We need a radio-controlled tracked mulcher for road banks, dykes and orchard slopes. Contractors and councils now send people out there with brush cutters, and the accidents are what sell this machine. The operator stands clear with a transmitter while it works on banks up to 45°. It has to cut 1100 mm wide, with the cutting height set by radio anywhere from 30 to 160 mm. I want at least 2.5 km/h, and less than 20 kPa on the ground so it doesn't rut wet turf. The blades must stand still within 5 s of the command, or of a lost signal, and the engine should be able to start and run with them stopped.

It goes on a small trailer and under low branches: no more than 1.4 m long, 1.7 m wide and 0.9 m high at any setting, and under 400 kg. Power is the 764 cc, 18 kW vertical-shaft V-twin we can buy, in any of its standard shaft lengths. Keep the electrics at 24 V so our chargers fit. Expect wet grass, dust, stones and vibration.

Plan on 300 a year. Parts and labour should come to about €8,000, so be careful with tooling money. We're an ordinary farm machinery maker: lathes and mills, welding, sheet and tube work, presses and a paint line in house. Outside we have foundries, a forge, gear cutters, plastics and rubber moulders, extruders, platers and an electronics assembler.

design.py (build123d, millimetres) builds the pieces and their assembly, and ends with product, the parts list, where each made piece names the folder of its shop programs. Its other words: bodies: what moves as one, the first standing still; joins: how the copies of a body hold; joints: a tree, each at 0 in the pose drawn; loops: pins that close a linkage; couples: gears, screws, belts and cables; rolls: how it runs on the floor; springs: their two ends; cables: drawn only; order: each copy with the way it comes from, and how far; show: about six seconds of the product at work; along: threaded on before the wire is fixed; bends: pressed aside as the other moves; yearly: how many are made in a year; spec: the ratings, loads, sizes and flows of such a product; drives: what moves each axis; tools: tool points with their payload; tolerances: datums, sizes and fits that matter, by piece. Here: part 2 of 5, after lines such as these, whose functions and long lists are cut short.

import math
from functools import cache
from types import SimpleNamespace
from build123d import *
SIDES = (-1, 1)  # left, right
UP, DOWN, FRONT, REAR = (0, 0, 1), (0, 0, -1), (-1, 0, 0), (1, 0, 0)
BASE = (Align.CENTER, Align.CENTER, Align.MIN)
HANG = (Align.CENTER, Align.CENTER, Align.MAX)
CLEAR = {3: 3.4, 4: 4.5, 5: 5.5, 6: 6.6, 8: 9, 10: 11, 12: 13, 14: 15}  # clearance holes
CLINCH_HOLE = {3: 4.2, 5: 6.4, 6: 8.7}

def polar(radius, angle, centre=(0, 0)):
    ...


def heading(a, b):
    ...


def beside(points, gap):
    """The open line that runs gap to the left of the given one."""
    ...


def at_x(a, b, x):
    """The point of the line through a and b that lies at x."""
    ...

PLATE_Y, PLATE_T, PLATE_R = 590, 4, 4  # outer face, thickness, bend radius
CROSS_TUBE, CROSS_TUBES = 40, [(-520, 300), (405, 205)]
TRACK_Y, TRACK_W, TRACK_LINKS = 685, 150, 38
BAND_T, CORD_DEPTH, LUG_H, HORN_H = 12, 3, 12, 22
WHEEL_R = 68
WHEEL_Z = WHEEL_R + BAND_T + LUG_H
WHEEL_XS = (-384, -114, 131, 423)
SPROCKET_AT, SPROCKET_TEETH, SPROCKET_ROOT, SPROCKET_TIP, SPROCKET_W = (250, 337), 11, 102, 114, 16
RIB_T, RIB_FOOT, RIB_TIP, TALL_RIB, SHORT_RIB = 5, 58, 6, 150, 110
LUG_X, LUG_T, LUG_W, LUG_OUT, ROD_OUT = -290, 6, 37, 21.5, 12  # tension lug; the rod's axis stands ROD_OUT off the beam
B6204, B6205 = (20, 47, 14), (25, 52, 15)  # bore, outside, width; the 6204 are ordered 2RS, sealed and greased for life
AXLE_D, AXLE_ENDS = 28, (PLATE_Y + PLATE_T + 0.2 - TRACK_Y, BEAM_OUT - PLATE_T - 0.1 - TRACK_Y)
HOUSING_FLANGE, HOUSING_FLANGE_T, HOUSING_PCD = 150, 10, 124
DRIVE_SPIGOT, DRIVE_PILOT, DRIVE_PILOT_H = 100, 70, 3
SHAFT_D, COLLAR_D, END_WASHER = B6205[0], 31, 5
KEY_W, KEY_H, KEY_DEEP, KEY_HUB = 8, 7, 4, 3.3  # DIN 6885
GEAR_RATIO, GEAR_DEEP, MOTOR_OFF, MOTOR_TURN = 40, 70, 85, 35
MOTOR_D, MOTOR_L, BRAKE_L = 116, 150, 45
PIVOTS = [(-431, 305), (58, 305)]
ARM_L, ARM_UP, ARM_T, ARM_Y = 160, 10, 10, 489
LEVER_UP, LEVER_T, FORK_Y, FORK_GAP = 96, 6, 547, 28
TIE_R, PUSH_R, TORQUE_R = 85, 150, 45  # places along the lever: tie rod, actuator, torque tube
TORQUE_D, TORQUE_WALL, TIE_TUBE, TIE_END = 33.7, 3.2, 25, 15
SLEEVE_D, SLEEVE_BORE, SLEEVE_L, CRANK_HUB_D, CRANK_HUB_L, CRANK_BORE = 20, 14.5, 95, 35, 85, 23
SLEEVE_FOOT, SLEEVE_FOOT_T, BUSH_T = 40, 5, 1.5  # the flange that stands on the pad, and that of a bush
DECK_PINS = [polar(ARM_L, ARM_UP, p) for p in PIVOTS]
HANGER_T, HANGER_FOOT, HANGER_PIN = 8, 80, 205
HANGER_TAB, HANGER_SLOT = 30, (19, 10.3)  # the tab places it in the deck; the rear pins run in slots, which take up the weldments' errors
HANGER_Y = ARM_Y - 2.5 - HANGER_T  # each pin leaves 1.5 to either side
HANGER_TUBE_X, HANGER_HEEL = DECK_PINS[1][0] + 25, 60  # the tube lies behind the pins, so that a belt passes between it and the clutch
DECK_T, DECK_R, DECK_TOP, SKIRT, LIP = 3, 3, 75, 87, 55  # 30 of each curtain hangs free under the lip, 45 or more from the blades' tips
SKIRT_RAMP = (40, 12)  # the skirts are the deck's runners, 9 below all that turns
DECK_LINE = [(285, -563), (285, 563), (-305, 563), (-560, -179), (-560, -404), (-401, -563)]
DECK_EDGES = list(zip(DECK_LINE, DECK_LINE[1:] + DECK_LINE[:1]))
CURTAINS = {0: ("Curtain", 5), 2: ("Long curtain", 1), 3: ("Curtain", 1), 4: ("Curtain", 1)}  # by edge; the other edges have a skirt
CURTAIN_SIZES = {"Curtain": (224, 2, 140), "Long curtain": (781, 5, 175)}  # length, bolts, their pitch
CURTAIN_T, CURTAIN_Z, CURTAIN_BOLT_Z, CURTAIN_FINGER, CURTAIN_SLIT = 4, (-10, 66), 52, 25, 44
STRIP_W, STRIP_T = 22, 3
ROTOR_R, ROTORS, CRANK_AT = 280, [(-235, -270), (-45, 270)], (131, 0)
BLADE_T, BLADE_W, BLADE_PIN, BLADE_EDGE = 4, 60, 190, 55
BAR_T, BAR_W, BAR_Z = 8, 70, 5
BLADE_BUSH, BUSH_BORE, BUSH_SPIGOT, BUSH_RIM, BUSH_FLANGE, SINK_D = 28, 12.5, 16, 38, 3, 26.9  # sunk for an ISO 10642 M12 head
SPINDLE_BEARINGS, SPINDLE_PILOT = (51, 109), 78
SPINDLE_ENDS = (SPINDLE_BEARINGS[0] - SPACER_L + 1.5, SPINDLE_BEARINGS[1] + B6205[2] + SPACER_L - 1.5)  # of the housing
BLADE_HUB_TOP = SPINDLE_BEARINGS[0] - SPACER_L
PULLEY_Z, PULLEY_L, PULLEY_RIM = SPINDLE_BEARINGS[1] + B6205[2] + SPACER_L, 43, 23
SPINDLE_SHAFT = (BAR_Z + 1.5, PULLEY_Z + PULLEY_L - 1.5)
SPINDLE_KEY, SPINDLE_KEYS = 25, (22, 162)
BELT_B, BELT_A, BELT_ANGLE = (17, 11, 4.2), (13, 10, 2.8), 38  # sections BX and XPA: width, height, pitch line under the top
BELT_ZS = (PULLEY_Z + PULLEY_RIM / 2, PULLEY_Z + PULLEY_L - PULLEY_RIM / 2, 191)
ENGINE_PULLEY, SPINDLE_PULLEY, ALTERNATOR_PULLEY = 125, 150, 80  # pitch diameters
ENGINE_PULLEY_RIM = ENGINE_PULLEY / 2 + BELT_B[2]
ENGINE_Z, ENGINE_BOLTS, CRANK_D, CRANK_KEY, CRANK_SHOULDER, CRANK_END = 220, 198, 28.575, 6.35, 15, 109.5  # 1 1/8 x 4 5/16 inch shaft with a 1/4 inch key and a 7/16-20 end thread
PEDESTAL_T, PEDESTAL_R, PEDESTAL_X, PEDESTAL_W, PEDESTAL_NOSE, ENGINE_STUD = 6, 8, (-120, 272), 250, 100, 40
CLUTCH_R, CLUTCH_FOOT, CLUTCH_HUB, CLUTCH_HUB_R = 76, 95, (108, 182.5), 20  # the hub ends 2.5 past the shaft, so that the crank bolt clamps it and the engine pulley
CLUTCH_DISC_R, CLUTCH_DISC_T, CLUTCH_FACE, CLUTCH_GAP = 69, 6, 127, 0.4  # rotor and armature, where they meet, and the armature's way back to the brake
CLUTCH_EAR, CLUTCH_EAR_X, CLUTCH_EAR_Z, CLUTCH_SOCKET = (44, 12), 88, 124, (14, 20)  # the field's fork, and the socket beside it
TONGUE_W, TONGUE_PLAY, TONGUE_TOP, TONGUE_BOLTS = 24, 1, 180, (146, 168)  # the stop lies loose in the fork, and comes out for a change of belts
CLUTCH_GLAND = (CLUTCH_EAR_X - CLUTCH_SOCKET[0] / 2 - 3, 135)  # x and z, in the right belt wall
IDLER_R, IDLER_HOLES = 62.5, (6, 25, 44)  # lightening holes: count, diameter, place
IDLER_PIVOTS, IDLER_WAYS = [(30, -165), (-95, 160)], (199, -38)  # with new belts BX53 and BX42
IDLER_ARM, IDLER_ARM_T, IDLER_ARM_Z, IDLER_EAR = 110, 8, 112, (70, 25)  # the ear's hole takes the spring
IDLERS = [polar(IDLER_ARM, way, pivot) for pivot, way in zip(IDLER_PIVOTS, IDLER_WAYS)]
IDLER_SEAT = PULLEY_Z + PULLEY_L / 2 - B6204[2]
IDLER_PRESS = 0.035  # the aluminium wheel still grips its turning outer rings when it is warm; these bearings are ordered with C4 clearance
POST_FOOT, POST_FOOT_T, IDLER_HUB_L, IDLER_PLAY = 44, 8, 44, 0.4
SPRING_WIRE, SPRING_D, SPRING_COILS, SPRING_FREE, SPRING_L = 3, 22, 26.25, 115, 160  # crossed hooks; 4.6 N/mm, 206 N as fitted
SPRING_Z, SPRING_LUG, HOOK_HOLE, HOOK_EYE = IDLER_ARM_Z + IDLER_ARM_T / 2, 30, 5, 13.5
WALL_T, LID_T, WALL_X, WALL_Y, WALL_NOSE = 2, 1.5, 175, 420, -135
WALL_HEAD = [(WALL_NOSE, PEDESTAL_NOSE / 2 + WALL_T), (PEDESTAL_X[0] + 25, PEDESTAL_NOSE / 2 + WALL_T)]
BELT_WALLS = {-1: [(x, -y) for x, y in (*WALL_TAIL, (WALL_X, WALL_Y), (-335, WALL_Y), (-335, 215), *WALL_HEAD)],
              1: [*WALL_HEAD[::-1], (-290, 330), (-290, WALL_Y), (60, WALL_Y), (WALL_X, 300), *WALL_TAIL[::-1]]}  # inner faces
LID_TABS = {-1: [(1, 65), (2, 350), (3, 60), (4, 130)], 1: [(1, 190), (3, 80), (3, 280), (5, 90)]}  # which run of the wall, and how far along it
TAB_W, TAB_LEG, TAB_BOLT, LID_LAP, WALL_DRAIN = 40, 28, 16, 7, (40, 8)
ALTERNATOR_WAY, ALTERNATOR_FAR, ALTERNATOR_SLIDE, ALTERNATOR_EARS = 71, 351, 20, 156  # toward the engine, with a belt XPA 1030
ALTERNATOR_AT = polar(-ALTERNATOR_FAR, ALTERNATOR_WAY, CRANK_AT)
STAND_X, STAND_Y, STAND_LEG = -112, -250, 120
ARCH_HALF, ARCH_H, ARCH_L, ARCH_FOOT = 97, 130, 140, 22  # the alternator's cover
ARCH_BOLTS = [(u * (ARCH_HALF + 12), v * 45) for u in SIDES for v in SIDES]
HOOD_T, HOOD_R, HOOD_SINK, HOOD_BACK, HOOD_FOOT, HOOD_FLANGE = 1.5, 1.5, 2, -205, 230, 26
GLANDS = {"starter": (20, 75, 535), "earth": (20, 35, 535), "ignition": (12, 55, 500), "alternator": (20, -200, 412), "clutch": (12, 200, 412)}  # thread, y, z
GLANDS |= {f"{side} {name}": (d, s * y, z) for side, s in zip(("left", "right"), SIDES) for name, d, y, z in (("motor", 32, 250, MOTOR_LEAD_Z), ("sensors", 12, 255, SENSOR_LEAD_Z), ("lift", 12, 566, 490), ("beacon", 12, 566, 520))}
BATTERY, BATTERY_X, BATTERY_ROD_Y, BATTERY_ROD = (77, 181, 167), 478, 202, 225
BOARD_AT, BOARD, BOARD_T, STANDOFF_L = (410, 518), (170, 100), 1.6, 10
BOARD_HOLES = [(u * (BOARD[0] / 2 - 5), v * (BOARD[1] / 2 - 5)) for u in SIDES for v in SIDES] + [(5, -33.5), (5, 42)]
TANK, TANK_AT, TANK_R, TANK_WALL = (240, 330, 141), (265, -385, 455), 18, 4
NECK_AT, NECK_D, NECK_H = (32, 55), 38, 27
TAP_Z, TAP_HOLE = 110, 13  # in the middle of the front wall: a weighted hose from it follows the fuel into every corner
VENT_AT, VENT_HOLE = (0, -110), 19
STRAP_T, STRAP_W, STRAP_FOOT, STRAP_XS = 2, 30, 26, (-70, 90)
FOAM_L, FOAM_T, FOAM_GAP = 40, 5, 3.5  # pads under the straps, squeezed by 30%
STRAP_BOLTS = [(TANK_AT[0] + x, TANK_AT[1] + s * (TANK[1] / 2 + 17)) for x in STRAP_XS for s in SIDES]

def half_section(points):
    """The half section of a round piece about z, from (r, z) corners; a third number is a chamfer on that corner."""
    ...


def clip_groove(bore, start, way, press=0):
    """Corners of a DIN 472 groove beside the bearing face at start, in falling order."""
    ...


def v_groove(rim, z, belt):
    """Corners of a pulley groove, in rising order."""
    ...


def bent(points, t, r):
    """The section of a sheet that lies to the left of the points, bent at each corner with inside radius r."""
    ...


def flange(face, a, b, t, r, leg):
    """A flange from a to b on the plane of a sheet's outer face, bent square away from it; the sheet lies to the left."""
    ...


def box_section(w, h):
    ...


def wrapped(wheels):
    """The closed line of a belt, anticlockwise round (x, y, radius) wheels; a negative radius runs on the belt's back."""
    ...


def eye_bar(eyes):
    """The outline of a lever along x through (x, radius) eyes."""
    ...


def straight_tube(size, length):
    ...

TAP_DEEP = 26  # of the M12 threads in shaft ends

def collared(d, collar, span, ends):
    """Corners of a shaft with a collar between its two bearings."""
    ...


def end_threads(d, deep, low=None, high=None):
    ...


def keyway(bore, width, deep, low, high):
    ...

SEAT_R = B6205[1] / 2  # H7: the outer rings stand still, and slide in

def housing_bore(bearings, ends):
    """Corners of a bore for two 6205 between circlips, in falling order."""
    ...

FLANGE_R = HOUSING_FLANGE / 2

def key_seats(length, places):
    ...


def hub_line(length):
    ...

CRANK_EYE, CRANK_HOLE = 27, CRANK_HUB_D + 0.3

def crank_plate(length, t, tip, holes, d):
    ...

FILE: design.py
@cache
def make_lift_arm():
    return crank_plate(ARM_L, ARM_T, 16, [ARM_L], 8)


@cache
def make_front_lever():
    return crank_plate(PUSH_R, LEVER_T, 15, [TIE_R, PUSH_R], 10.2)


@cache
def make_rear_lever():
    return crank_plate(TIE_R, LEVER_T, 15, [TIE_R], 10.2)


TORQUE_HALF = FORK_Y - FORK_GAP / 2 - LEVER_T


def make_torque_tube():
    with BuildPart() as tube:
        with BuildSketch():
            Circle(TORQUE_D / 2)
            Circle(TORQUE_D / 2 - TORQUE_WALL, mode=Mode.SUBTRACT)
        extrude(amount=TORQUE_HALF, both=True)
    return tube.part


TIE_L = PIVOTS[1][0] - PIVOTS[0][0]


@cache
def make_tie_rod():
    with BuildPart() as rod:
        extrude(box_section(TIE_TUBE, TIE_TUBE), TIE_L / 2 + TIE_END, both=True)
        with GridLocations(TIE_L, 0, 2, 1):
            Cylinder(6, TIE_TUBE, mode=Mode.SUBTRACT)
    return rod.part


# ======== Deck

def curtain_places(name):
    """Each curtain's middle on the outside of the deck's lip, at the height of its bolts: x along the lip, y up, z outward."""
    runs = [(*DECK_EDGES[edge], n) for edge, (kind, n) in CURTAINS.items() if kind == name]
    return [Plane((*polar(math.dist(a, b) * (k + 0.5) / n, heading(a, b), a), CURTAIN_BOLT_Z), x_dir=(*polar(1, heading(a, b)), 0), z_dir=(*polar(1, heading(a, b) - 90), 0)).location
            for a, b, n in runs for k in range(n)]


def curtain_bolts(name):
    _, count, pitch = CURTAIN_SIZES[name]
    return [(pitch * (k - (count - 1) / 2), 0) for k in range(count)]


CURTAIN_HOLES = [place * Location(p) for name in CURTAIN_SIZES for place in curtain_places(name) for p in curtain_bolts(name)]
SPINDLE_HOLES = [polar(HOUSING_PCD / 2, 45 + 90 * k, r) for r in ROTORS for k in range(4)]


def make_deck():
    bend, (run, rise), foot = DECK_T + DECK_R, SKIRT_RAMP, DECK_TOP - SKIRT
    flat = beside(DECK_LINE[-1:] + DECK_LINE + DECK_LINE[:1], bend)[1:-1]
    with BuildPart() as deck:
        with BuildSketch(Plane.XY.offset(DECK_TOP)):
            Polygon(*flat, align=None)
            for places, d in ((ROTORS, SPINDLE_PILOT + 0.5), (SPINDLE_HOLES, CLEAR[8]), (IDLER_PIVOTS, CLEAR[12])):
                with Locations(*places):
                    Circle(d / 2, mode=Mode.SUBTRACT)
            with Locations(*[(x, s * (HANGER_Y + HANGER_T / 2)) for x, _ in DECK_PINS for s in SIDES]):
                Rectangle(HANGER_TAB + 0.4, HANGER_T + 0.4, mode=Mode.SUBTRACT)
        extrude(amount=-DECK_T)
        for edge, (a, b) in enumerate(zip(flat, flat[1:] + flat[:1])):
            way = heading(a, b)
            ends = [polar(bend, way - 90, polar(1, way + turn, p)) for p, turn in ((a, 0), (b, 180))]
            add(flange(Plane.XY.offset(DECK_TOP), *ends, DECK_T, DECK_R, LIP if edge in CURTAINS else SKIRT))
            if edge not in CURTAINS:
                front, rear = sorted(x for x, _ in ends)
                with BuildSketch(Plane.XZ.offset(-ends[0][1])):
                    Polygon((front, foot), (front + run, foot), (front, foot + rise), align=None)
                    Polygon((rear, foot), (rear, foot + rise), (rear - run, foot), align=None)
                extrude(amount=DECK_T, both=True, mode=Mode.SUBTRACT)
        with Locations(*CURTAIN_HOLES):
            Cylinder(CLEAR[6] / 2, 3 * DECK_T, mode=Mode.SUBTRACT)
    return deck.part


def make_hanger_tube():
    return straight_tube(CROSS_TUBE, 2 * HANGER_Y)


def hanger(slotted):
    high = HANGER_PIN - DECK_TOP
    with BuildPart() as plate:
        with BuildSketch() as outline:
            Polygon((-HANGER_FOOT / 2, -high), (HANGER_HEEL if slotted else HANGER_FOOT / 2, -high), (18, 17), (-18, 17), align=None)
            fillet(outline.vertices().group_by(Axis.Y)[-1], 14)
            with Locations((0, -high)):
                Rectangle(HANGER_TAB, 2 * DECK_T)
            if slotted:
                SlotOverall(*HANGER_SLOT, mode=Mode.SUBTRACT)
            else:
                Circle(6, mode=Mode.SUBTRACT)
        extrude(amount=HANGER_T)
    return plate.part


@cache
def make_deck_hanger():
    return hanger(False)


@cache
def make_rear_hanger():
    return hanger(True)


@cache
def make_deck_gusset():
    """A web from a front hanger to the belt box."""
    with BuildPart() as web:
        with BuildSketch() as outline:
            Rectangle(HANGER_Y - WALL_Y - WALL_T, 100, align=(Align.MIN, Align.MIN))
            chamfer(outline.vertices().group_by(Axis.Y)[0], RIB_T)
        extrude(amount=RIB_T)
    return web.part


ENGINE_HOLES = [(u * ENGINE_BOLTS / 2, v * ENGINE_BOLTS / 2) for u in SIDES for v in SIDES]


def make_engine_pedestal():
    front, rear = (x - CRANK_AT[0] for x in PEDESTAL_X)
    wide, nose, foot = PEDESTAL_W / 2, PEDESTAL_NOSE / 2, DECK_TOP - ENGINE_Z
    with BuildPart() as pedestal:
        extrude(Plane.XZ * bent([(rear, foot), (rear, 0), (front, 0), (front, foot)], PEDESTAL_T, PEDESTAL_R), wide, both=True)
        with BuildSketch():  # narrow in front, where it stands between the belts
            Polygon((front, -nose), (front + 30, -nose), (-wide, -wide), (rear, -wide), (rear, wide), (-wide, wide), (front + 30, nose), (front, nose), align=None)
            Circle(CLUTCH_R + 5, mode=Mode.SUBTRACT)  # the clutch goes in with the engine, its fork and socket through the notch
            RectangleRounded(CLUTCH_EAR_X + 5, CLUTCH_EAR[0] + 2 * CLUTCH_SOCKET[1] + 10, 6, align=(Align.MIN, Align.CENTER), mode=Mode.SUBTRACT)
            with Locations(*ENGINE_HOLES):
                Circle(CLEAR[10] / 2, mode=Mode.SUBTRACT)
        extrude(amount=foot, mode=Mode.INTERSECT)
        with BuildSketch(Plane.YZ.offset(rear)):  # the slot places the clutch stop, and takes its bend
            with Locations((0, CLUTCH_EAR_Z + PLATE_R / 2 - ENGINE_Z)):
                Rectangle(TONGUE_W + 0.6, PLATE_T + PLATE_R + 0.6)
            with Locations(*[(0, z - ENGINE_Z) for z in TONGUE_BOLTS]):
                Circle(3)
        extrude(amount=-PEDESTAL_T, mode=Mode.SUBTRACT)
    return pedestal.part


def make_clutch_stop():
    """Bolted on the pedestal's rear leg from outside; its tongue keeps the clutch's field from turning, and takes the brake's torque."""
    back, tip, low = PEDESTAL_X[1] - CRANK_AT[0] + PLATE_T, CLUTCH_R + 3, CLUTCH_EAR_Z - PLATE_T / 2
    with BuildPart() as stop:
        extrude(Plane.XZ * bent([(tip, low), (back, low), (back, TONGUE_TOP)], PLATE_T, PLATE_R), TONGUE_W / 2, both=True)
        chamfer(stop.edges().filter_by(Axis.Z).group_by(Axis.X)[0], 1.5)
        fillet(stop.edges().filter_by(Axis.X).group_by(Axis.Z)[-1], 4)
        with Locations(*[Location((back, 0, z), (0, 90, 0)) for z in TONGUE_BOLTS]):
            Cylinder(CLEAR[6] / 2, 3 * PLATE_T, mode=Mode.SUBTRACT)
    return stop.part


def wall_face(side, k, far):
    """The outer face of the k-th run of a belt box wall, so far along its foot: y up, z outward."""
    a, b = BELT_WALLS[side][k:k + 2]
    way = heading(a, b)
    return Plane((*polar(WALL_T, way + 90, polar(far, way, a)), DECK_TOP), x_dir=(*polar(-1, way), 0), z_dir=(*polar(1, way + 90), 0))


LID_BOLTS = {side: [tuple(wall_face(side, *tab).from_local_coords((0, 0, -TAB_BOLT)))[:2] for tab in tabs] for side, tabs in LID_TABS.items()}
WALL_GLAND = Location((CRANK_AT[0] + CLUTCH_GLAND[0], PEDESTAL_W / 2 + WALL_T, CLUTCH_GLAND[1]), (-90, 0, 0))


def belt_wall(side):
    line, high = BELT_WALLS[side], ENGINE_Z - DECK_TOP
    with BuildPart() as wall:
        extrude(Plane.XY.offset(DECK_TOP) * bent(line, WALL_T, WALL_T), high, UP)
        with Locations((HANGER_TUBE_X, side * PEDESTAL_W / 2, DECK_TOP)):  # over the hanger tube
            Box(CROSS_TUBE + 1, 3 * WALL_T, CROSS_TUBE + 0.5, align=BASE, mode=Mode.SUBTRACT)
        if side < 0:
            with Locations((PEDESTAL_X[0] + PEDESTAL_T, -PEDESTAL_NOSE / 2, DECK_TOP)):  # behind the pedestal's leg, the idler's spring passes
                Box(PEDESTAL_NOSE / 2, 3 * WALL_T, SPRING_Z + SPRING_D - DECK_TOP, align=(Align.MIN, Align.CENTER, Align.MIN), mode=Mode.SUBTRACT)
        else:
            with Locations(WALL_GLAND):
                Cylinder((GLANDS["clutch"][0] + 0.2) / 2, WALL_T, align=HANG, mode=Mode.SUBTRACT)
        for k, far in LID_TABS[side]:
            face = wall_face(side, k, far)
            with BuildSketch(face):
                RectangleRounded(WALL_DRAIN[0], 2 * WALL_DRAIN[1], 4)
                with Locations((0, high)):
                    Rectangle(TAB_W + 2 * WALL_T, 6 * WALL_T)
            extrude(amount=-WALL_T, mode=Mode.SUBTRACT)
            add(flange(face, (TAB_W / 2, high), (-TAB_W / 2, high), WALL_T, WALL_T, TAB_LEG))
        with Locations(*[(x, y, ENGINE_Z) for x, y in LID_BOLTS[side]]):
            Cylinder(CLINCH_HOLE[6] / 2, 3 * WALL_T, mode=Mode.SUBTRACT)
    return wall.part


def make_left_belt_wall():
    return belt_wall(-1)


def make_right_belt_wall():
    return belt_wall(1)


def belt_lid(side):
    """It lies on the wall and on the pedestal's nose; the left one laps the alternator's stand."""
    nose, sump = side * (PEDESTAL_NOSE / 2 - 2 * LID_LAP), (CRANK_AT[0] - 110, side * (PEDESTAL_W / 2 + WALL_T))
    rim = beside(BELT_WALLS[side], WALL_T)[::-side][1:-1]
    with BuildPart() as lid:
        with BuildSketch(Plane.XY.offset(ENGINE_Z)) as plan:
            Polygon(*[*rim, (rim[-1][0], nose), (WALL_HEAD[1][0], nose), sump][::side], align=None)
            if side < 0:
                with Locations((STAND_X + LID_LAP, STAND_Y - LID_LAP)):
                    Rectangle(2 * WALL_Y, WALL_Y, align=(Align.MIN, Align.MAX), mode=Mode.SUBTRACT)
            fillet(plan.vertices(), 4)
            with Locations(*LID_BOLTS[side]):
                Circle(CLEAR[8] / 2, mode=Mode.SUBTRACT)
        extrude(amount=LID_T, dir=UP)
    return lid.part


def make_left_belt_guard():
    return belt_lid(-1)


def make_right_belt_guard():
    return belt_lid(1)


def make_alternator_stand():
    """A shelf in the corner of the belt box, with a leg at its front."""
    bend = PLATE_T + PLATE_R
    with BuildPart() as stand:
        with BuildSketch(Plane.XY.offset(ENGINE_Z)) as shelf:
            Polygon((STAND_X + bend, -WALL_Y), (WALL_X, -WALL_Y), (WALL_X, STAND_Y), (STAND_X + bend, STAND_Y), align=None)
            chamfer(shelf.vertices().sort_by_distance((WALL_X, -WALL_Y, 0))[0], PLATE_T)
            with Locations(ALTERNATOR_AT):
                SlotCenterToCenter(ALTERNATOR_SLIDE, ALTERNATOR_PULLEY + 10, ALTERNATOR_WAY, mode=Mode.SUBTRACT)
                with GridLocations(ALTERNATOR_EARS, 0, 2, 1):
                    SlotCenterToCenter(ALTERNATOR_SLIDE, CLEAR[8], ALTERNATOR_WAY, mode=Mode.SUBTRACT)
                with Locations(*ARCH_BOLTS):
                    Circle(CLINCH_HOLE[6] / 2, mode=Mode.SUBTRACT)
        extrude(amount=-PLATE_T)
        add(flange(Plane.XY.offset(ENGINE_Z), (STAND_X, STAND_LEG - WALL_Y), (STAND_X, -WALL_Y), PLATE_T, PLATE_R, ENGINE_Z - DECK_TOP))
    return stand.part


def hat(half, high, foot, t):
    """The section of a hat: half its outer width, its outer height, and how far its feet reach out."""
    return bent([(half + foot, t), (half, t), (half, high), (-half, high), (-half, t), (-half - foot, t)], t, t)


def make_alternator_cover():
    with BuildPart() as cover:
        extrude(Plane.XZ * hat(ARCH_HALF, ARCH_H, ARCH_FOOT, HOOD_T), ARCH_L / 2, both=True)
        with Locations(*ARCH_BOLTS):
            Cylinder(CLEAR[6] / 2, HOOD_T, align=BASE, mode=Mode.SUBTRACT)
    return cover.part


@cache
def make_idler_lug():
    """The spring hooks into it."""
    high = SPRING_Z - DECK_TOP
    with BuildPart() as plate:
        with BuildSketch() as outline:
            Rectangle(SPRING_LUG, high + HOOK_EYE / 2, align=(Align.CENTER, Align.MIN))
            fillet(outline.vertices().group_by(Axis.Y)[-1].sort_by(Axis.X)[-1], 8)
            with Locations((-SPRING_LUG / 2, high)):
                Circle(HOOK_EYE / 2)
                Circle(HOOK_HOLE / 2, mode=Mode.SUBTRACT)
        extrude(amount=LUG_T)
    return plate.part


def curtain_slits(name):
    length = CURTAIN_SIZES[name][0]
    fingers = round(length / CURTAIN_FINGER)
    return [length * (k / fingers - 0.5) for k in range(1, fingers)]


def curtain(name):
    low, high = (z - CURTAIN_BOLT_Z for z in CURTAIN_Z)
    with BuildPart() as sheet:
        with BuildSketch():
            with Locations((0, (low + high) / 2)):
                Rectangle(CURTAIN_SIZES[name][0], high - low)
            with Locations(*[(x, low) for x in curtain_slits(name)]):
                SlotOverall(2 * CURTAIN_SLIT, CURTAIN_T, rotation=90, mode=Mode.SUBTRACT)
            with Locations(*curtain_bolts(name)):
                Circle(CLEAR[6] / 2, mode=Mode.SUBTRACT)
        extrude(amount=CURTAIN_T)
    return sheet.part


@cache
def make_curtain():
    return curtain("Curtain")


def make_long_curtain():
    return curtain("Long curtain")


def curtain_strip(name):
    with BuildPart() as strip:
        with BuildSketch():
            RectangleRounded(CURTAIN_SIZES[name][0] - 6, STRIP_W, 3)
            with Locations(*curtain_bolts(name)):
                Circle(CLEAR[6] / 2, mode=Mode.SUBTRACT)
        extrude(amount=STRIP_T)
    return strip.part


@cache
def make_curtain_strip():
    return curtain_strip("Curtain")


def make_long_curtain_strip():
    return curtain_strip("Long curtain")


FLANGE_TOP, NIPPLE_Z, BARREL_R = DECK_TOP + HOUSING_FLANGE_T, 100, 36


def spindle_casting(stock=0):
    """A ribbed barrel on a flange; the stock lies on its ends, its pilot and the underside of the flange."""
    (low, high), pilot = SPINDLE_ENDS, SPINDLE_PILOT / 2
    seat, step = DECK_TOP - stock, DECK_TOP - 6 - stock
    with BuildPart() as body:
        with BuildSketch(Plane.XZ) as section:
            Polygon((0, low - stock), (BARREL_R - 1, low - stock), (BARREL_R, step), (pilot + 0.9 * stock, step), (pilot + stock, seat), (FLANGE_R + 1.2 * stock, seat), (FLANGE_R + stock, FLANGE_TOP),
                    (BARREL_R + 0.4, FLANGE_TOP), (BARREL_R - 1.2, high + stock), (0, high + stock), align=None)
            fillet(section.vertices().sort_by_distance((BARREL_R, FLANGE_TOP, 0))[0], 4)
            if stock:
                fillet([section.vertices().sort_by_distance((*corner, 0))[0] for corner in ((BARREL_R, step), (pilot + stock, seat))], 2)
        revolve(axis=Axis.Z)
        for turn in range(0, 360, 90):
            with BuildSketch(Plane.XY.offset(FLANGE_TOP - 1).rotated((0, 0, turn))):
                Polygon((30, -4), (FLANGE_R - 4, -4), (FLANGE_R - 4, 4), (30, 4), align=None)
            with BuildSketch(Plane.XY.offset(high - 8).rotated((0, 0, turn))):
                Polygon((30, -2.5), (BARREL_R + 1, -2.5), (BARREL_R + 1, 2.5), (30, 2.5), align=None)
            loft()
        fillet([e for e in body.edges() if e.length > 30 and abs((e % 0.5).Z) > 0.99 and 1 < min(abs((e @ 0.5).X), abs((e @ 0.5).Y)) and math.hypot((e @ 0.5).X, (e @ 0.5).Y) < BARREL_R + 2], 2)
    return body.part


SPINDLE_BORE = housing_bore(SPINDLE_BEARINGS, SPINDLE_ENDS)
NIPPLE_TURN = 22
NIPPLE = Location((0, 0, NIPPLE_Z), (0, 0, NIPPLE_TURN)) * Location((BARREL_R, 0, 0), (0, 90, 0))


@cache
def make_spindle_housing():
    r, (low, high) = SEAT_R, SPINDLE_ENDS
    with BuildPart() as housing:
        add(spindle_casting())
        revolve(half_section([(0, low), (0, high), (r + 1, high), (r, high - 1), *SPINDLE_BORE[1:-1], (r, low + 1), (r + 1, low)]), Axis.Z, mode=Mode.SUBTRACT)
        with Locations((0, 0, DECK_TOP)):
            with PolarLocations(HOUSING_PCD / 2, 4, 45):
                Cylinder(CLEAR[8] / 2, HOUSING_FLANGE_T, align=BASE, mode=Mode.SUBTRACT)
        with Locations(NIPPLE):
            Cylinder(3, 12, align=HANG, mode=Mode.SUBTRACT)
    return housing.part


SPINDLE_LINE = collared(SHAFT_D, COLLAR_D, (SPINDLE_BEARINGS[0] + B6205[2], SPINDLE_BEARINGS[1]), SPINDLE_SHAFT)


@cache
def make_spindle():
    with BuildPart() as shaft:
        revolve(half_section(SPINDLE_LINE), Axis.Z)
        extrude(key_seats(SPINDLE_KEY, SPINDLE_KEYS), KEY_H, mode=Mode.SUBTRACT)
        add(end_threads(12, TAP_DEEP, *SPINDLE_SHAFT), mode=Mode.SUBTRACT)
    return shaft.part


def keyed_wheel(line, bore=SHAFT_D, key=KEY_W, deep=KEY_HUB):
    heights = [p[1] for p in line]
    with BuildPart() as wheel:
        revolve(half_section(line), Axis.Z)
        add(keyway(bore, key, deep, min(heights), max(heights)), mode=Mode.SUBTRACT)
    return wheel.part


HUB_BORE, BAR_HOLE, BAR_TOP = SHAFT_D / 2 + 0.01, 44, BAR_Z + BAR_T
BLADE_HUB = [(BAR_HOLE / 2 - 0.15, BAR_Z, 0.5), (BAR_HOLE / 2 - 0.15, BAR_TOP), (26, BAR_TOP), (26, BLADE_HUB_TOP - 5), (42, BLADE_HUB_TOP - 5, 1), (42, BLADE_HUB_TOP + 10, 0.5),
             (38, BLADE_HUB_TOP + 10, 0.5), (38, BLADE_HUB_TOP), (HUB_BORE, BLADE_HUB_TOP, 0.5), (HUB_BORE, BAR_Z, 0.5)]


@cache
def make_blade_hub():
    """Its cup runs round the housing's nose and keeps grass from wrapping."""
    return keyed_wheel(BLADE_HUB)


@cache
def make_blade_bar():
    with BuildPart() as bar:
        with BuildSketch():
            RectangleRounded(2 * BLADE_PIN + 50, BAR_W, 24)
            Circle(BAR_HOLE / 2, mode=Mode.SUBTRACT)
            with GridLocations(2 * BLADE_PIN, 0, 2, 1):
                Circle(BUSH_SPIGOT / 2 + 0.15, mode=Mode.SUBTRACT)
        extrude(amount=BAR_T)
    return bar.part


BLADE_TIP, BLADE_BEVEL, BLADE_LAND = ROTOR_R - BLADE_PIN, 25, 0.5


@cache
def make_blade():
    """Swings about the origin. Both long edges are ground, so that it cuts either way."""
    half = BLADE_W / 2
    with BuildPart() as blade:
        with BuildSketch() as outline:
            Circle(half)
            Rectangle(BLADE_TIP, BLADE_W, align=(Align.MIN, Align.CENTER))
            with Locations((-BLADE_PIN, 0)):
                Circle(ROTOR_R, mode=Mode.INTERSECT)
            Circle(BLADE_BUSH / 2 + 0.2, mode=Mode.SUBTRACT)
        extrude(amount=BLADE_T)
        with BuildSketch(Plane.YZ.offset(BLADE_TIP - BLADE_EDGE)):
            Polygon((half, BLADE_LAND), (half, BLADE_T), (half - (BLADE_T - BLADE_LAND) / math.tan(math.radians(BLADE_BEVEL)), BLADE_T), align=None)
            mirror(about=Plane.YZ)
        extrude(amount=BLADE_EDGE, mode=Mode.SUBTRACT)
    return blade.part


SUNK_BORE = [(BUSH_BORE / 2, (SINK_D - BUSH_BORE) / 2 - BUSH_FLANGE), (SINK_D / 2, -BUSH_FLANGE)]
BLADE_BUSH_LINE = [(BUSH_RIM / 2, -BUSH_FLANGE, 1), (BUSH_RIM / 2, 0), (BLADE_BUSH / 2, 0), (BLADE_BUSH / 2, BAR_Z, 0.4), (BUSH_SPIGOT / 2, BAR_Z), (BUSH_SPIGOT / 2, BAR_TOP - 0.5, 0.4),
                   (BUSH_BORE / 2, BAR_TOP - 0.5), *SUNK_BORE]
BLADE_CAP_LINE = [(BAR_HOLE / 2 - 1, -BUSH_FLANGE, 2), (BAR_HOLE / 2 - 1, BAR_Z, 0.5), (BUSH_BORE / 2, BAR_Z), *SUNK_BORE]


@cache
def make_blade_bush():
    """Its spigot bears the blade's pull, and the screw's head lies sunk in its hardened flange."""
    with BuildPart() as bush:
        revolve(half_section(BLADE_BUSH_LINE), Axis.Z)
    return bush.part


@cache
def make_blade_cap():
    with BuildPart() as cap:
        revolve(half_section(BLADE_CAP_LINE), Axis.Z)
    return cap.part


SPINDLE_RIM = SPINDLE_PULLEY / 2 + BELT_B[2]
SPINDLE_PULLEY_LINE = [(SPINDLE_RIM, 0, 0.5), *v_groove(SPINDLE_RIM, PULLEY_RIM / 2, BELT_B), (SPINDLE_RIM, PULLEY_RIM, 0.5), (25, PULLEY_RIM), (25, PULLEY_L, 1), (HUB_BORE, PULLEY_L, 0.5), (HUB_BORE, 0, 0.5)]


@cache
def make_spindle_pulley():
    """Hub up on one spindle and hub down on the other, so that the two belts pass each other."""
    return keyed_wheel(SPINDLE_PULLEY_LINE)


ENGINE_PULLEY_TOP, CRANK_BORE_R = ENGINE_Z - CRANK_SHOULDER, CRANK_D / 2 + 0.01
ENGINE_PULLEY_LINE = [(ENGINE_PULLEY_RIM, CLUTCH_HUB[1], 0.5), *v_groove(ENGINE_PULLEY_RIM, BELT_ZS[2], BELT_A),
                      (ENGINE_PULLEY_RIM, ENGINE_PULLEY_TOP - 4, 0.5), (25, ENGINE_PULLEY_TOP - 4), (25, ENGINE_PULLEY_TOP, 0.5), (CRANK_BORE_R, ENGINE_PULLEY_TOP, 0.8), (CRANK_BORE_R, CLUTCH_HUB[1], 0.8)]
CRANK_KEY_HUB = 2.9


def make_engine_pulley():
    """Drives the alternator, also while the blades stand."""
    return keyed_wheel(ENGINE_PULLEY_LINE, CRANK_D, CRANK_KEY, CRANK_KEY_HUB)


IDLER_TOP, IDLER_BORE_R = IDLER_SEAT + 2 * B6204[2], (B6204[1] - IDLER_PRESS) / 2
IDLER_LINE = [(IDLER_R, PULLEY_Z, 1), (IDLER_R, PULLEY_Z + PULLEY_L, 1), (IDLER_BORE_R, PULLEY_Z + PULLEY_L, 1), *clip_groove(B6204[1], IDLER_TOP, 1, IDLER_PRESS), (IDLER_BORE_R, IDLER_SEAT), (20, IDLER_SEAT), (20, PULLEY_Z, 0.5)]
IDLER_HUB_Z = DECK_TOP + POST_FOOT_T + BUSH_T
POST_TOP, IDLER_ARM_TOP = IDLER_HUB_Z + IDLER_HUB_L + BUSH_T + IDLER_PLAY, IDLER_ARM_Z + IDLER_ARM_T


def stub_line(foot, low, shoulder, high):
    """Corners of a hollow stub on a foot, which an M12 bolt holds down."""
    return [(foot / 2, low, 0.5), (foot / 2, shoulder, 0.5), (SLEEVE_D / 2, shoulder), (SLEEVE_D / 2, high, 0.5), (BUSH_BORE / 2, high), (BUSH_BORE / 2, low)]

IDLER_POST_LINE, IDLER_AXLE_LINE = stub_line(POST_FOOT, DECK_TOP, DECK_TOP + POST_FOOT_T, POST_TOP), stub_line(AXLE_D, IDLER_ARM_TOP, IDLER_SEAT, IDLER_TOP - 0.5)


@cache
def make_idler():
    count, d, radius = IDLER_HOLES
    with BuildPart() as idler:
        revolve(half_section(IDLER_LINE), Axis.Z)
        with Locations((0, 0, PULLEY_Z)):
            with PolarLocations(radius, count):
                Cylinder(d / 2, PULLEY_L, align=BASE, mode=Mode.SUBTRACT)
    return idler.part


@cache
def make_idler_post():
    with BuildPart() as post:
        revolve(half_section(IDLER_POST_LINE), Axis.Z)
    return post.part


@cache
def make_idler_axle():
    with BuildPart() as axle:
        revolve(half_section(IDLER_AXLE_LINE), Axis.Z)
    return axle.part


@cache
def make_idler_hub():
    with BuildPart() as hub:
        revolve(half_section(hub_line(IDLER_HUB_L)), Axis.Z)
    return hub.part


@cache
def make_idler_arm():
    """The left one lies upside down."""
    far, out = IDLER_EAR
    with BuildPart() as arm:
        with BuildSketch():
            add(eye_bar([(0, CRANK_EYE), (IDLER_ARM, 17)]))
            with Locations((far, out / 2)):
                SlotCenterToCenter(out, HOOK_EYE, rotation=90)
            for place, d in (((0, 0), CRANK_HOLE), ((IDLER_ARM, 0), BUSH_BORE), (IDLER_EAR, HOOK_HOLE)):
                with Locations(place):
                    Circle(d / 2, mode=Mode.SUBTRACT)
        extrude(amount=IDLER_ARM_T)
    return arm.part


@cache
def make_idler_spring():
    """An extension spring with a hook at each end."""
    with BuildPart() as spring:
        with BuildSketch():
            Circle(SPRING_D / 2)
            Circle(SPRING_D / 2 - SPRING_WIRE, mode=Mode.SUBTRACT)
        extrude(amount=SPRING_L)
    return spring.part


# ======== Tank, battery clamp, board

def tank_body(wall=0):
    with BuildPart() as body:
        with Locations((0, 0, TANK[2] / 2)):
            Box(*(size - 2 * wall for size in TANK))
        fillet(body.edges(), TANK_R - wall)
    return body.part


def make_fuel_tank():
    with BuildPart() as tank:
        add(tank_body())
        add(tank_body(TANK_WALL), mode=Mode.SUBTRACT)
        with Locations((*NECK_AT, TANK[2])):
            Cylinder(NECK_D / 2, 3 * TANK_WALL, mode=Mode.SUBTRACT)
        with Locations((*VENT_AT, TANK[2])):
            Cylinder(VENT_HOLE / 2, 3 * TANK_WALL, mode=Mode.SUBTRACT)
        with Locations(Location((-TANK[0] / 2, 0, TAP_Z), (0, 90, 0))):
            Cylinder(TAP_HOLE / 2, 3 * TANK_WALL, mode=Mode.SUBTRACT)
    return tank.part


@cache
def make_tank_strap():
    with BuildPart() as strap:
        extrude(Plane.YZ * hat(TANK[1] / 2 + 1 + STRAP_T, TANK[2] + FOAM_GAP + STRAP_T, STRAP_FOOT, STRAP_T), STRAP_W / 2, both=True)
        with Locations(*[(0, y - TANK_AT[1]) for _, y in STRAP_BOLTS[:2]]):
            Cylinder(CLEAR[6] / 2, STRAP_T, align=BASE, mode=Mode.SUBTRACT)
    return strap.part


BATTERY_BAR_L = 2 * BATTERY_ROD_Y + 30


def make_battery_bar():
    with BuildPart() as bar:
        extrude(box_section(TIE_TUBE, TIE_TUBE), BATTERY_BAR_L / 2, both=True)
        with GridLocations(2 * BATTERY_ROD_Y, 0, 2, 1):
            Cylinder(CLEAR[8] / 2, TIE_TUBE, mode=Mode.SUBTRACT)
    return bar.part


def make_control_board():
    with BuildPart() as board:
        with BuildSketch():
            Rectangle(*BOARD)
            with Locations(*BOARD_HOLES):
                Circle(1.6, mode=Mode.SUBTRACT)
        extrude(amount=BOARD_T)
    return board.part


# ======== Bought: track and belts

TRACK_WHEELS = [(WHEEL_XS[0], WHEEL_Z, WHEEL_R), (WHEEL_XS[-1], WHEEL_Z, WHEEL_R), (*SPROCKET_AT, SPROCKET_ROOT)]


def track_line(out):
    return wrapped([(x, z, r + out) for x, z, r in TRACK_WHEELS])


def tapered_block(low, high, base, tip, start, end):
    """A block across the track, from start to end; low and high count from the cords."""
    return extrude(Face(Wire.make_polygon([(-base / 2, low, start), (base / 2, low, start), (tip / 2, high, start), (-tip / 2, high, start)])), end - start, (0, 0, 1), mode=Mode.PRIVATE)


@cache
def make_track():
    """Steel cores with guide horns lie between the drive holes; the tread blocks of the two edges are staggered."""
    cords, half = track_line(CORD_DEPTH), TRACK_W / 2
    first = cords.param_at_point((SPROCKET_AT[0], SPROCKET_AT[1] + SPROCKET_ROOT + CORD_DEPTH))
    halves = [(first + k / 2 / TRACK_LINKS) % 1 for k in range(2 * TRACK_LINKS)]
    links = [Plane(cords @ u, x_dir=-(cords % u), z_dir=(0, 0, 1)).location for u in halves]
    tread, horn = BAND_T + LUG_H - CORD_DEPTH, -CORD_DEPTH - HORN_H
    with BuildPart() as track:
        extrude(Face(track_line(BAND_T), [track_line(0)]), half, both=True)
        add([p * tapered_block(2, tread, 44, 18, *span) for k, span in enumerate(((-half, -12), (12, half))) for p in links[k::2]]
            + [p * tapered_block(0, horn, 26, 12, *span) for span in ((-22, -10), (10, 22)) for p in links[1::2]])
        with Locations(*links[::2]):
            Box(36, 30, 19, mode=Mode.SUBTRACT)
    return track.part


def v_belt(wheels, size):
    width, high, top = size
    low = width / 2 - high * math.tan(math.radians(BELT_ANGLE / 2))
    line = wrapped(wheels)
    with BuildPart() as belt:
        with BuildSketch(Plane(line @ 0, x_dir=(line % 0).cross(Vector(0, 0, 1)), z_dir=line % 0)):
            Polygon((top, -width / 2), (top, width / 2), (top - high, low), (top - high, -low), align=None)
        sweep(path=line)
    return belt.part


BLADE_BELTS = [[(*rotor, SPINDLE_PULLEY / 2), (*idler, -IDLER_R - BELT_B[2]), (*CRANK_AT, ENGINE_PULLEY / 2)] for rotor, idler in zip(ROTORS, IDLERS)]
ALTERNATOR_BELT = [(*ALTERNATOR_AT, ALTERNATOR_PULLEY / 2), (*CRANK_AT, ENGINE_PULLEY_RIM - BELT_A[2])]


def make_blade_belt(k):
    return v_belt(BLADE_BELTS[k], BELT_B)


def make_alternator_belt():
    return v_belt(ALTERNATOR_BELT, BELT_A)


# ======== Bought: V-twin engine, about its crankshaft on the mounting face

CASE_R, BANKS, BANK_Z, BANK_SIZE = 122, (135, 225), 130, (124, 136)
SHROUD_Z, SHROUD_R, SHROUD_CORNER, SHROUD_FRONT = (248, 360), 140, (-156, 190), (-233, 112)
CLEANER_X, CLEANER, CLEANER_Z = -284, (220, 100), (255, 332, 362)
DIPSTICK_AT, DIPSTICK_Z = (95, -150), 297
STARTER_AT, STARTER_R = polar(CASE_R + 36, 80), 36
SILENCER_AT, SILENCER_R, SILENCER_L = (-90, 345, 150), 52, 260
STACK_X, STACK_D, HEADER_Z, SHIELD_GAP = 60, 30, 95, 10
SHROUD_SIDE, SHROUD_SCREW_Z = polar(SHROUD_R, 73), SHROUD_Z[0] + 10
SHROUD_SEATS = [(at_x(SHROUD_CORNER, SHROUD_SIDE, -38), heading(SHROUD_CORNER, SHROUD_SIDE) + 90), (polar(SHROUD_R, 25), 25)]  # of its screws: place, and the way they face
SHROUD_SCREWS = [Plane((x, s * y, SHROUD_SCREW_Z), z_dir=(*polar(1, s * way), 0)).offset(-2).location for (x, y), way in SHROUD_SEATS for s in SIDES]
CARBURETTOR_W = 96
CARBURETTOR_SCREW = Location((CLEANER_X, -CARBURETTOR_W / 2, CLEANER_Z[0] - 9), (90, 0, 0))
JOURNAL_D, CRANK_BOLT_D, CRANK_SEAT = 35, 11.1, (CRANK_END - 4, CRANK_SHOULDER + 10)


@cache
def make_engine_block():
    with BuildPart() as block:
        with BuildSketch():  # sump with four feet
            Circle(CASE_R + 4)
            with PolarLocations(ENGINE_BOLTS / math.sqrt(2) - 20, 4, 45):
                SlotCenterToCenter(40, 30)
        extrude(amount=34)
        Cylinder(CASE_R, 205, align=BASE)
        Cylinder(CASE_R - 14, SHROUD_Z[0], align=BASE)
        for turn in BANKS:
            bank = Plane((0, 0, BANK_Z), x_dir=(*polar(1, turn + 90), 0), z_dir=(*polar(1, turn), 0))
            with BuildSketch(bank):
                RectangleRounded(BANK_SIZE[0] - 28, BANK_SIZE[1] - 28, 30)
            extrude(amount=262)
            with BuildSketch(*[bank.offset(132 + 11 * k) for k in range(11)]):  # cooling fins
                RectangleRounded(*BANK_SIZE, 18)
            extrude(amount=4)
            with BuildSketch(bank.offset(262)):  # rocker cover
                RectangleRounded(92, 112, 34)
            extrude(amount=26, taper=12)
        with Locations(*ENGINE_HOLES):
            Cylinder(5, 30, align=BASE, mode=Mode.SUBTRACT)
        Cylinder(JOURNAL_D / 2 + 0.05, 60, align=BASE, mode=Mode.SUBTRACT)
    return block.part


def make_crankshaft():
    with BuildPart() as shaft:
        revolve(half_section([(0, -CRANK_END), (CRANK_D / 2, -CRANK_END, 1), (CRANK_D / 2, -CRANK_SHOULDER), (JOURNAL_D / 2, -CRANK_SHOULDER), (JOURNAL_D / 2, 59.9), (0, 59.9)]), Axis.Z)
        add(make_crank_key(), mode=Mode.SUBTRACT)
        with Locations((0, 0, -CRANK_END)):
            Cylinder(CRANK_BOLT_D / 2, 34, align=BASE, mode=Mode.SUBTRACT)
    return shaft.part


def make_crank_key():
    with BuildPart() as key:
        with Locations((CRANK_D / 2 - 0.6, 0, -CRANK_SEAT[0])):
            Box(CRANK_KEY, CRANK_KEY, CRANK_SEAT[0] - CRANK_SEAT[1], align=BASE)
    return key.part


def make_engine_shroud():
    (low, high), corner, front, side = SHROUD_Z, SHROUD_CORNER, SHROUD_FRONT, SHROUD_SIDE
    flip = lambda p: (p[0], -p[1])
    with BuildPart() as shroud:
        with BuildSketch(Plane.XY.offset(low)) as plan:
            with BuildLine():
                Polyline(side, corner, front, flip(front), flip(corner), flip(side))
                ThreePointArc(flip(side), (SHROUD_R, 0), side)
            make_face()
            fillet([v for v in plan.vertices() if v.X < 0], 14)
        extrude(amount=high - low)
        fillet(shroud.edges().group_by(Axis.Z)[-1], 11)
        for s in SIDES:  # two facets slope down to each front corner
            foot, ridge = Vector(corner[0], s * corner[1], high - 46), Vector(corner[0] + 8, s * 112, high)
            for far in (Vector(side[0], s * side[1], high - 4), Vector(front[0], s * front[1], high - 12)):
                normal = (ridge - foot).cross(far - foot)
                split(bisect_by=Plane(foot, z_dir=-normal * math.copysign(1, normal.Z)))
        with Locations((0, 0, high)):
            Cylinder(SHROUD_R - 28, 14, align=HANG, mode=Mode.SUBTRACT)  # air inlet
        with Locations(*SHROUD_SCREWS):
            Cylinder(9, 5, align=BASE, mode=Mode.SUBTRACT)
            Cylinder(3, 14, align=HANG, mode=Mode.SUBTRACT)
    return shroud.part


def make_fan_guard():
    with BuildPart() as guard:
        with BuildSketch(Plane.XY.offset(SHROUD_Z[1])):
            for outer, inner in ((SHROUD_R - 16, SHROUD_R - 34), (94, 86), (74, 66), (54, 46)):
                Circle(outer)
                Circle(inner, mode=Mode.SUBTRACT)
            Circle(34)
            with PolarLocations(68, 8):
                Rectangle(84, 6)
        extrude(amount=7)
        chamfer(guard.edges().filter_by(GeomType.CIRCLE).group_by(SortBy.RADIUS)[-1].sort_by(Axis.Z)[-1], 4)
    return guard.part


def make_air_cleaner():
    low, lid, top = CLEANER_Z
    with BuildPart() as cleaner:
        with BuildSketch(Plane((CLEANER_X, 0, lid))):
            SlotOverall(CLEANER[0] + 2, CLEANER[1] + 2, rotation=90)
        extrude(amount=top - lid)
        fillet(cleaner.edges().group_by(Axis.Z)[-1], 9)
        with BuildSketch(Plane((CLEANER_X, 0, lid))):
            SlotOverall(CLEANER[0] - 4, CLEANER[1] - 4, rotation=90)
        extrude(amount=low - lid)
        with Locations((SHROUD_FRONT[0], 0, low)):  # the duct to the shroud
            Box(30, 2 * SHROUD_FRONT[1] - 50, top - low - 10, align=(Align.MAX, Align.CENTER, Align.MIN))
        with Locations((CLEANER_X, 0, top)):  # knob
            Cylinder(19, 6, align=BASE)
            Box(34, 9, 19, align=BASE)
    return cleaner.part


def pipe(points, d, bend):
    with BuildPart() as run:
        with BuildLine() as line:
            FilletPolyline(*points, radius=bend)
        with BuildSketch(Plane(line.wire() @ 0, z_dir=line.wire() % 0)):
            Circle(d / 2)
        sweep(path=line.wire())
    return run.part


def make_carburettor():
    """With its elbow under the air cleaner and the manifold to both heads."""
    with BuildPart() as body:
        with Locations((CLEANER_X, 0, CLEANER_Z[0])):
            Box(62, CARBURETTOR_W, 48, align=HANG)
            fillet(body.edges().filter_by(Axis.Z), 16)
            Cylinder(24, 104, align=HANG)
        with Locations(CARBURETTOR_SCREW):
            Cylinder(2.5, 12, align=HANG, mode=Mode.SUBTRACT)
        add(pipe([(-205, -135, 170), (CLEANER_X, -70, 170), (CLEANER_X, 70, 170), (-205, 135, 170)], 30, 40))
        add(make_engine_block(), mode=Mode.SUBTRACT)
        largest = body.solids().sort_by(SortBy.VOLUME)[-1]
        add(largest, mode=Mode.REPLACE)
    return body.part


def make_throttle_plate():
    with BuildPart() as plate:
        with Locations(Location((-200, -132, BANK_Z + BANK_SIZE[1] / 2), (0, 0, -45))):
            Box(96, 22, 2, align=BASE)
            with Locations((0, -10, 0)):
                Box(96, 2, 48, align=BASE)
            with Locations(Location((-20, -11, 36), (90, 0, 0)), Location((30, -11, 36), (90, 0, 0))):
                Cylinder(6, 6, align=BASE)
            with Locations((8, -10, 32)):  # the throttle cable's clamp hooks in here
                Box(7, 4, 15, mode=Mode.SUBTRACT)
    return plate.part


def make_oil_filler():
    with BuildPart() as filler:
        add(pipe([(*polar(CASE_R - 6, heading((0, 0), DIPSTICK_AT)), 70), (*DIPSTICK_AT, 110), (*DIPSTICK_AT, DIPSTICK_Z)], 24, 40))
        Cylinder(CASE_R, DIPSTICK_Z, align=BASE, mode=Mode.SUBTRACT)
    return filler.part


def make_dipstick_cap():
    with BuildPart() as cap:
        with Locations((*DIPSTICK_AT, DIPSTICK_Z)):
            Cylinder(24, 25, align=BASE)
            fillet(cap.edges().group_by(Axis.Z)[-1], 8)
            with PolarLocations(25, 16):
                Cylinder(2.5, 14, align=BASE, mode=Mode.SUBTRACT)
    return cap.part


def make_starter():
    with BuildPart() as starter:
        with Locations((*STARTER_AT, 90)):
            Cylinder(STARTER_R, 140, align=BASE)
            with Locations((STARTER_R + 12, 0, 70)):  # solenoid
                Cylinder(20, 70, align=BASE)
        with Locations(Location((*polar(CASE_R, heading((0, 0), STARTER_AT)), 150), (0, 0, heading((0, 0), STARTER_AT)))):
            Box(30, 50, 50, align=BASE)
        Cylinder(CASE_R, SHROUD_Z[0], align=BASE, mode=Mode.SUBTRACT)
    return starter.part


def make_oil_filter():
    with BuildPart() as can:
        with Locations(Location((-20, -CASE_R + 20, 85), (90, 0, 0))):
            Cylinder(34, 80, align=BASE)
        fillet(can.edges().sort_by(Axis.Y)[0], 8)
        add(make_engine_block(), mode=Mode.SUBTRACT)
    return can.part


def make_silencer():
    """Its stack ends in a spark arrester, and blows up and outward, over the right rail at every cutting height."""
    x, y, z = SILENCER_AT
    knee = (x + STACK_X, y, z + SILENCER_R + 28)
    mouth = Plane(knee, z_dir=(0, 1, 1)).offset(45)
    with BuildPart() as silencer:
        with Locations(Location(SILENCER_AT, (0, 90, 0))):
            Cylinder(SILENCER_R, SILENCER_L)
        fillet(silencer.edges().filter_by(GeomType.CIRCLE), 12)
        add(pipe([(-150, 180, 110), (-150, 260, 110), (-150, y, z)], 28, 30))
        add(pipe([(-180, -160, HEADER_Z), (-268, -72, HEADER_Z), (-268, y - 80, HEADER_Z), (-268, y, z), (x, y, z)], 28, 30))
        add(pipe([(x + STACK_X, y, z), knee, mouth.origin], STACK_D, 30))
        with Locations(mouth):
            Cylinder(21, 50, align=BASE)
        with Locations(mouth.offset(50)):
            Cylinder(18, 30, align=HANG, mode=Mode.SUBTRACT)
        add(make_engine_block(), mode=Mode.SUBTRACT)
        add(silencer.solids().sort_by(SortBy.VOLUME)[-1], mode=Mode.REPLACE)
    return silencer.part


def make_heat_shield():
    """A slotted shell on two ribs, over the silencer's top and sides."""
    r, half = SILENCER_R + SHIELD_GAP, SILENCER_L / 2 - 14
    with BuildPart() as shield:
        with BuildSketch(Plane.YZ):
            Circle(r + 1)
            Circle(r, mode=Mode.SUBTRACT)
        extrude(amount=half + 14, both=True)
        with BuildSketch(Plane.YZ.offset(-half), Plane.YZ.offset(half - 1)):
            Circle(r)
            Circle(SILENCER_R, mode=Mode.SUBTRACT)
        extrude(amount=1)
        split(bisect_by=Plane((0, 0, -14), z_dir=(0, 0.35, 1)))
        with BuildSketch():
            with Locations((STACK_X, 0)):
                Circle(STACK_D / 2 + 5)
            with Locations((-35, 0)):
                with GridLocations(20, 0, 7, 1):
                    SlotOverall(60, 6, rotation=90)
        extrude(amount=2 * r, mode=Mode.SUBTRACT)
    return shield.part


ALTERNATOR_R, ALTERNATOR_H, ALTERNATOR_EAR = 64, 115, 14


def make_alternator_case():
    with BuildPart() as case:
        Cylinder(ALTERNATOR_R, ALTERNATOR_H, align=BASE)
        chamfer(case.edges().group_by(Axis.Z)[-1], 8)
        with BuildSketch():
            SlotCenterToCenter(ALTERNATOR_EARS, 24)
            with GridLocations(ALTERNATOR_EARS, 0, 2, 1):
                Circle(CLEAR[8] / 2, mode=Mode.SUBTRACT)
        extrude(amount=ALTERNATOR_EAR)
        with Locations((0, 0, 30), (0, 0, 82)):  # air slots
            with PolarLocations(ALTERNATOR_R, 12, 15):
                Box(8, 12, 18, mode=Mode.SUBTRACT)
        Cylinder(8.55, 90, align=BASE, mode=Mode.SUBTRACT)
    return case.part


def make_alternator_rotor():
    rim, z = ALTERNATOR_PULLEY / 2 + BELT_A[2], BELT_ZS[2] - ENGINE_Z
    with BuildPart() as rotor:
        revolve(half_section([(0, z - 9), (rim, z - 9), *v_groove(rim, z, BELT_A), (rim, z + 9), (8.5, z + 9), (8.5, 89.9), (0, 89.9)]), Axis.Z)
    return rotor.part


# ======== Bought: blade clutch with its brake, drawn engaged. Without current, leaf springs draw the armature off the rotor and against the field's brake ring

CLUTCH_BORE_R, CLUTCH_POLE = CLUTCH_HUB_R + 0.05, (CLUTCH_DISC_R - 5, CLUTCH_FOOT + 8)  # field and pulley each run on a sealed ball bearing on the hub
CLUTCH_BACK, CLUTCH_BRAKE = CLUTCH_FACE - CLUTCH_DISC_T, CLUTCH_FACE + CLUTCH_DISC_T + CLUTCH_GAP
CLUTCH_PLUG = (CLUTCH_GLAND[0], CLUTCH_EAR[0] / 2 + CLUTCH_SOCKET[1], CLUTCH_EAR_Z)


def make_clutch_rotor():
    (low, high), (pole, rim), hub = CLUTCH_HUB, CLUTCH_POLE, CLUTCH_HUB_R
    return keyed_wheel([(hub, low), (hub, CLUTCH_BACK), (pole, CLUTCH_BACK), (pole, rim), (CLUTCH_DISC_R, rim), (CLUTCH_DISC_R, CLUTCH_FACE), (hub, CLUTCH_FACE), (hub, high),
                        (CRANK_BORE_R, high, 0.5), (CRANK_BORE_R, low, 0.5)], CRANK_D, CRANK_KEY, CRANK_KEY_HUB)


def make_clutch_pulley():
    """With the armature under its two grooves."""
    rim, top, armature = ENGINE_PULLEY_RIM, CLUTCH_HUB[1] - 1.5, CLUTCH_FACE + CLUTCH_DISC_T
    return turned([(CLUTCH_BORE_R, CLUTCH_FACE + 1), (42, CLUTCH_FACE + 1), (42, CLUTCH_FACE), (CLUTCH_DISC_R, CLUTCH_FACE), (CLUTCH_DISC_R, armature), (50, armature), (50, PULLEY_Z), (rim, PULLEY_Z, 0.5),
                   *[p for z in BELT_ZS[:2] for p in v_groove(rim, z, BELT_B)], (rim, top, 0.5), (46, top), (46, BELT_ZS[1]), (CLUTCH_BORE_R, BELT_ZS[1])])


def make_clutch_field():
    """The coil on its back plate, with three legs up to the brake ring."""
    coil, plate, leg, lip = CLUTCH_POLE[0] - 0.5, CLUTCH_FOOT + 4, CLUTCH_R - 5, CLUTCH_BRAKE + 4
    with BuildPart() as field:
        revolve(half_section([(24, CLUTCH_FOOT), (CLUTCH_R, CLUTCH_FOOT, 1), (CLUTCH_R, lip, 1), (58, lip), (58, CLUTCH_BRAKE), (leg, CLUTCH_BRAKE), (leg, plate), (coil, plate), (coil, CLUTCH_BACK - 0.5),
                              (CLUTCH_BORE_R, CLUTCH_BACK - 0.5), (CLUTCH_BORE_R, CLUTCH_HUB[0] + 1), (24, CLUTCH_HUB[0] + 1)]), Axis.Z)
        with BuildSketch(Plane.XY.offset(plate)):
            Circle(CLUTCH_R + 1)
            with PolarLocations(CLUTCH_R, 3):
                Rectangle(CLUTCH_R, 2 * CLUTCH_PLUG[1], mode=Mode.SUBTRACT)
            Circle(coil + 1, mode=Mode.SUBTRACT)
        extrude(amount=CLUTCH_BRAKE - plate, mode=Mode.SUBTRACT)
        with BuildSketch(Plane.XY.offset(CLUTCH_EAR_Z)):
            Rectangle(CLUTCH_EAR_X, CLUTCH_EAR[0], align=(Align.MIN, Align.CENTER))
            with Locations(CLUTCH_PLUG[:2]):
                Rectangle(*CLUTCH_SOCKET, align=(Align.CENTER, Align.MAX))
            with Locations((CLUTCH_R + 0.5, 0)):
                Rectangle(CLUTCH_EAR_X, TONGUE_W + 2 * TONGUE_PLAY, align=(Align.MIN, Align.CENTER), mode=Mode.SUBTRACT)
            Circle(leg + 1, mode=Mode.SUBTRACT)
        extrude(amount=CLUTCH_EAR[1] / 2, both=True)
    return field.part


# ======== Bought: track motor with gearbox and brake, about the output, z outward

OUTPUT_D, GEAR_R, GEAR_Z, ROTOR_SHAFT = 45, 52, (-52, -28), 20
PINION_R = MOTOR_OFF - GEAR_R - 1
MOTOR_END = -GEAR_DEEP - MOTOR_L


@cache
def make_gearbox_case():
    with BuildPart() as case:
        extrude(eye_bar([(0, FLANGE_R), (MOTOR_OFF, MOTOR_D / 2 + 2)]), -GEAR_DEEP, (0, 0, 1))
        fillet(case.edges().group_by(Axis.Z)[0], 2)
        extrude(Plane.XY.offset(GEAR_Z[0] - 4) * eye_bar([(0, FLANGE_R - 8), (MOTOR_OFF, MOTOR_D / 2 - 6)]), GEAR_Z[1] - GEAR_Z[0] + 8, (0, 0, 1), mode=Mode.SUBTRACT)
        Cylinder(OUTPUT_D / 2 + 0.05, GEAR_DEEP, align=HANG, mode=Mode.SUBTRACT)
        Cylinder(DRIVE_PILOT / 2, DRIVE_PILOT_H + 0.5, align=HANG, mode=Mode.SUBTRACT)
        with PolarLocations(HOUSING_PCD / 2, 6):
            Cylinder(4, 20, align=HANG, mode=Mode.SUBTRACT)
        with Locations((MOTOR_OFF, 0, -GEAR_DEEP)):
            Cylinder(ROTOR_SHAFT / 2 + 0.05, 30, align=BASE, mode=Mode.SUBTRACT)
    return case.part


@cache
def make_gearbox_output():
    bore, hub, (low, high) = SHAFT_D / 2 + 0.01, OUTPUT_D / 2, GEAR_Z
    return keyed_wheel([(hub, 2 - GEAR_DEEP), (hub, low - 3.9), (hub + 5, low - 3.9), (hub + 5, low), (GEAR_R, low), (GEAR_R, high), (hub + 5, high), (hub + 5, high + 3.9), (hub, high + 3.9),
                        (hub, -DRIVE_PILOT_H - 1), (bore, -DRIVE_PILOT_H - 1, 1), (bore, 2 - GEAR_DEEP)])


@cache
def make_motor_stator():
    with BuildPart() as stator:
        with Locations((MOTOR_OFF, 0, -GEAR_DEEP)):
            Cylinder(MOTOR_D / 2, MOTOR_L, align=HANG)
            with Locations((0, 0, -14)):
                with PolarLocations(MOTOR_D / 2, 18):  # cooling grooves
                    Box(10, 9, MOTOR_L - 28, align=HANG, mode=Mode.SUBTRACT)
                Cylinder(31, MOTOR_L - 28, align=HANG, mode=Mode.SUBTRACT)
            Cylinder(ROTOR_SHAFT / 2 + 0.05, MOTOR_L, align=HANG, mode=Mode.SUBTRACT)
    return stator.part


@cache
def make_motor_rotor():
    shaft, (low, high), end = ROTOR_SHAFT / 2, GEAR_Z, MOTOR_END - BRAKE_L + 10
    with BuildPart() as rotor:
        with Locations((MOTOR_OFF, 0)):
            add(turned([(0, end), (shaft, end), (shaft, MOTOR_END + 15), (30, MOTOR_END + 15), (30, -GEAR_DEEP - 15), (shaft, -GEAR_DEEP - 15), (shaft, low), (PINION_R, low), (PINION_R, high), (0, high)]))
    return rotor.part


@cache
def make_motor_brake():
    with BuildPart() as brake:
        with Locations((MOTOR_OFF, 0, MOTOR_END)):
            Cylinder(MOTOR_D / 2 - 8, BRAKE_L, align=HANG)
            fillet(brake.edges().group_by(Axis.Z)[0], 6)
            Cylinder(ROTOR_SHAFT / 2 + 0.05, BRAKE_L - 9, align=HANG, mode=Mode.SUBTRACT)
        with Locations(Location((MOTOR_OFF - MOTOR_D / 2 + 12, 0, MOTOR_END - BRAKE_L / 2), (0, -90, 0))):  # the hand release, for towing
            Cylinder(4, 50, align=BASE)
            with Locations((0, 0, 40)):
                Cylinder(8, 22, align=BASE)
    return brake.part


# ======== Bought: lift actuator, about its rear pin; the rod points to +z

ACT_PIN, ACT_LUG, ACT_SLOT, ACT_ROD, ACT_TUBE, ACT_OFF, ACT_CAN, ACT_GEAR = 10.2, 28, 6.2, 25, 38, 46, 92, (18, 63)
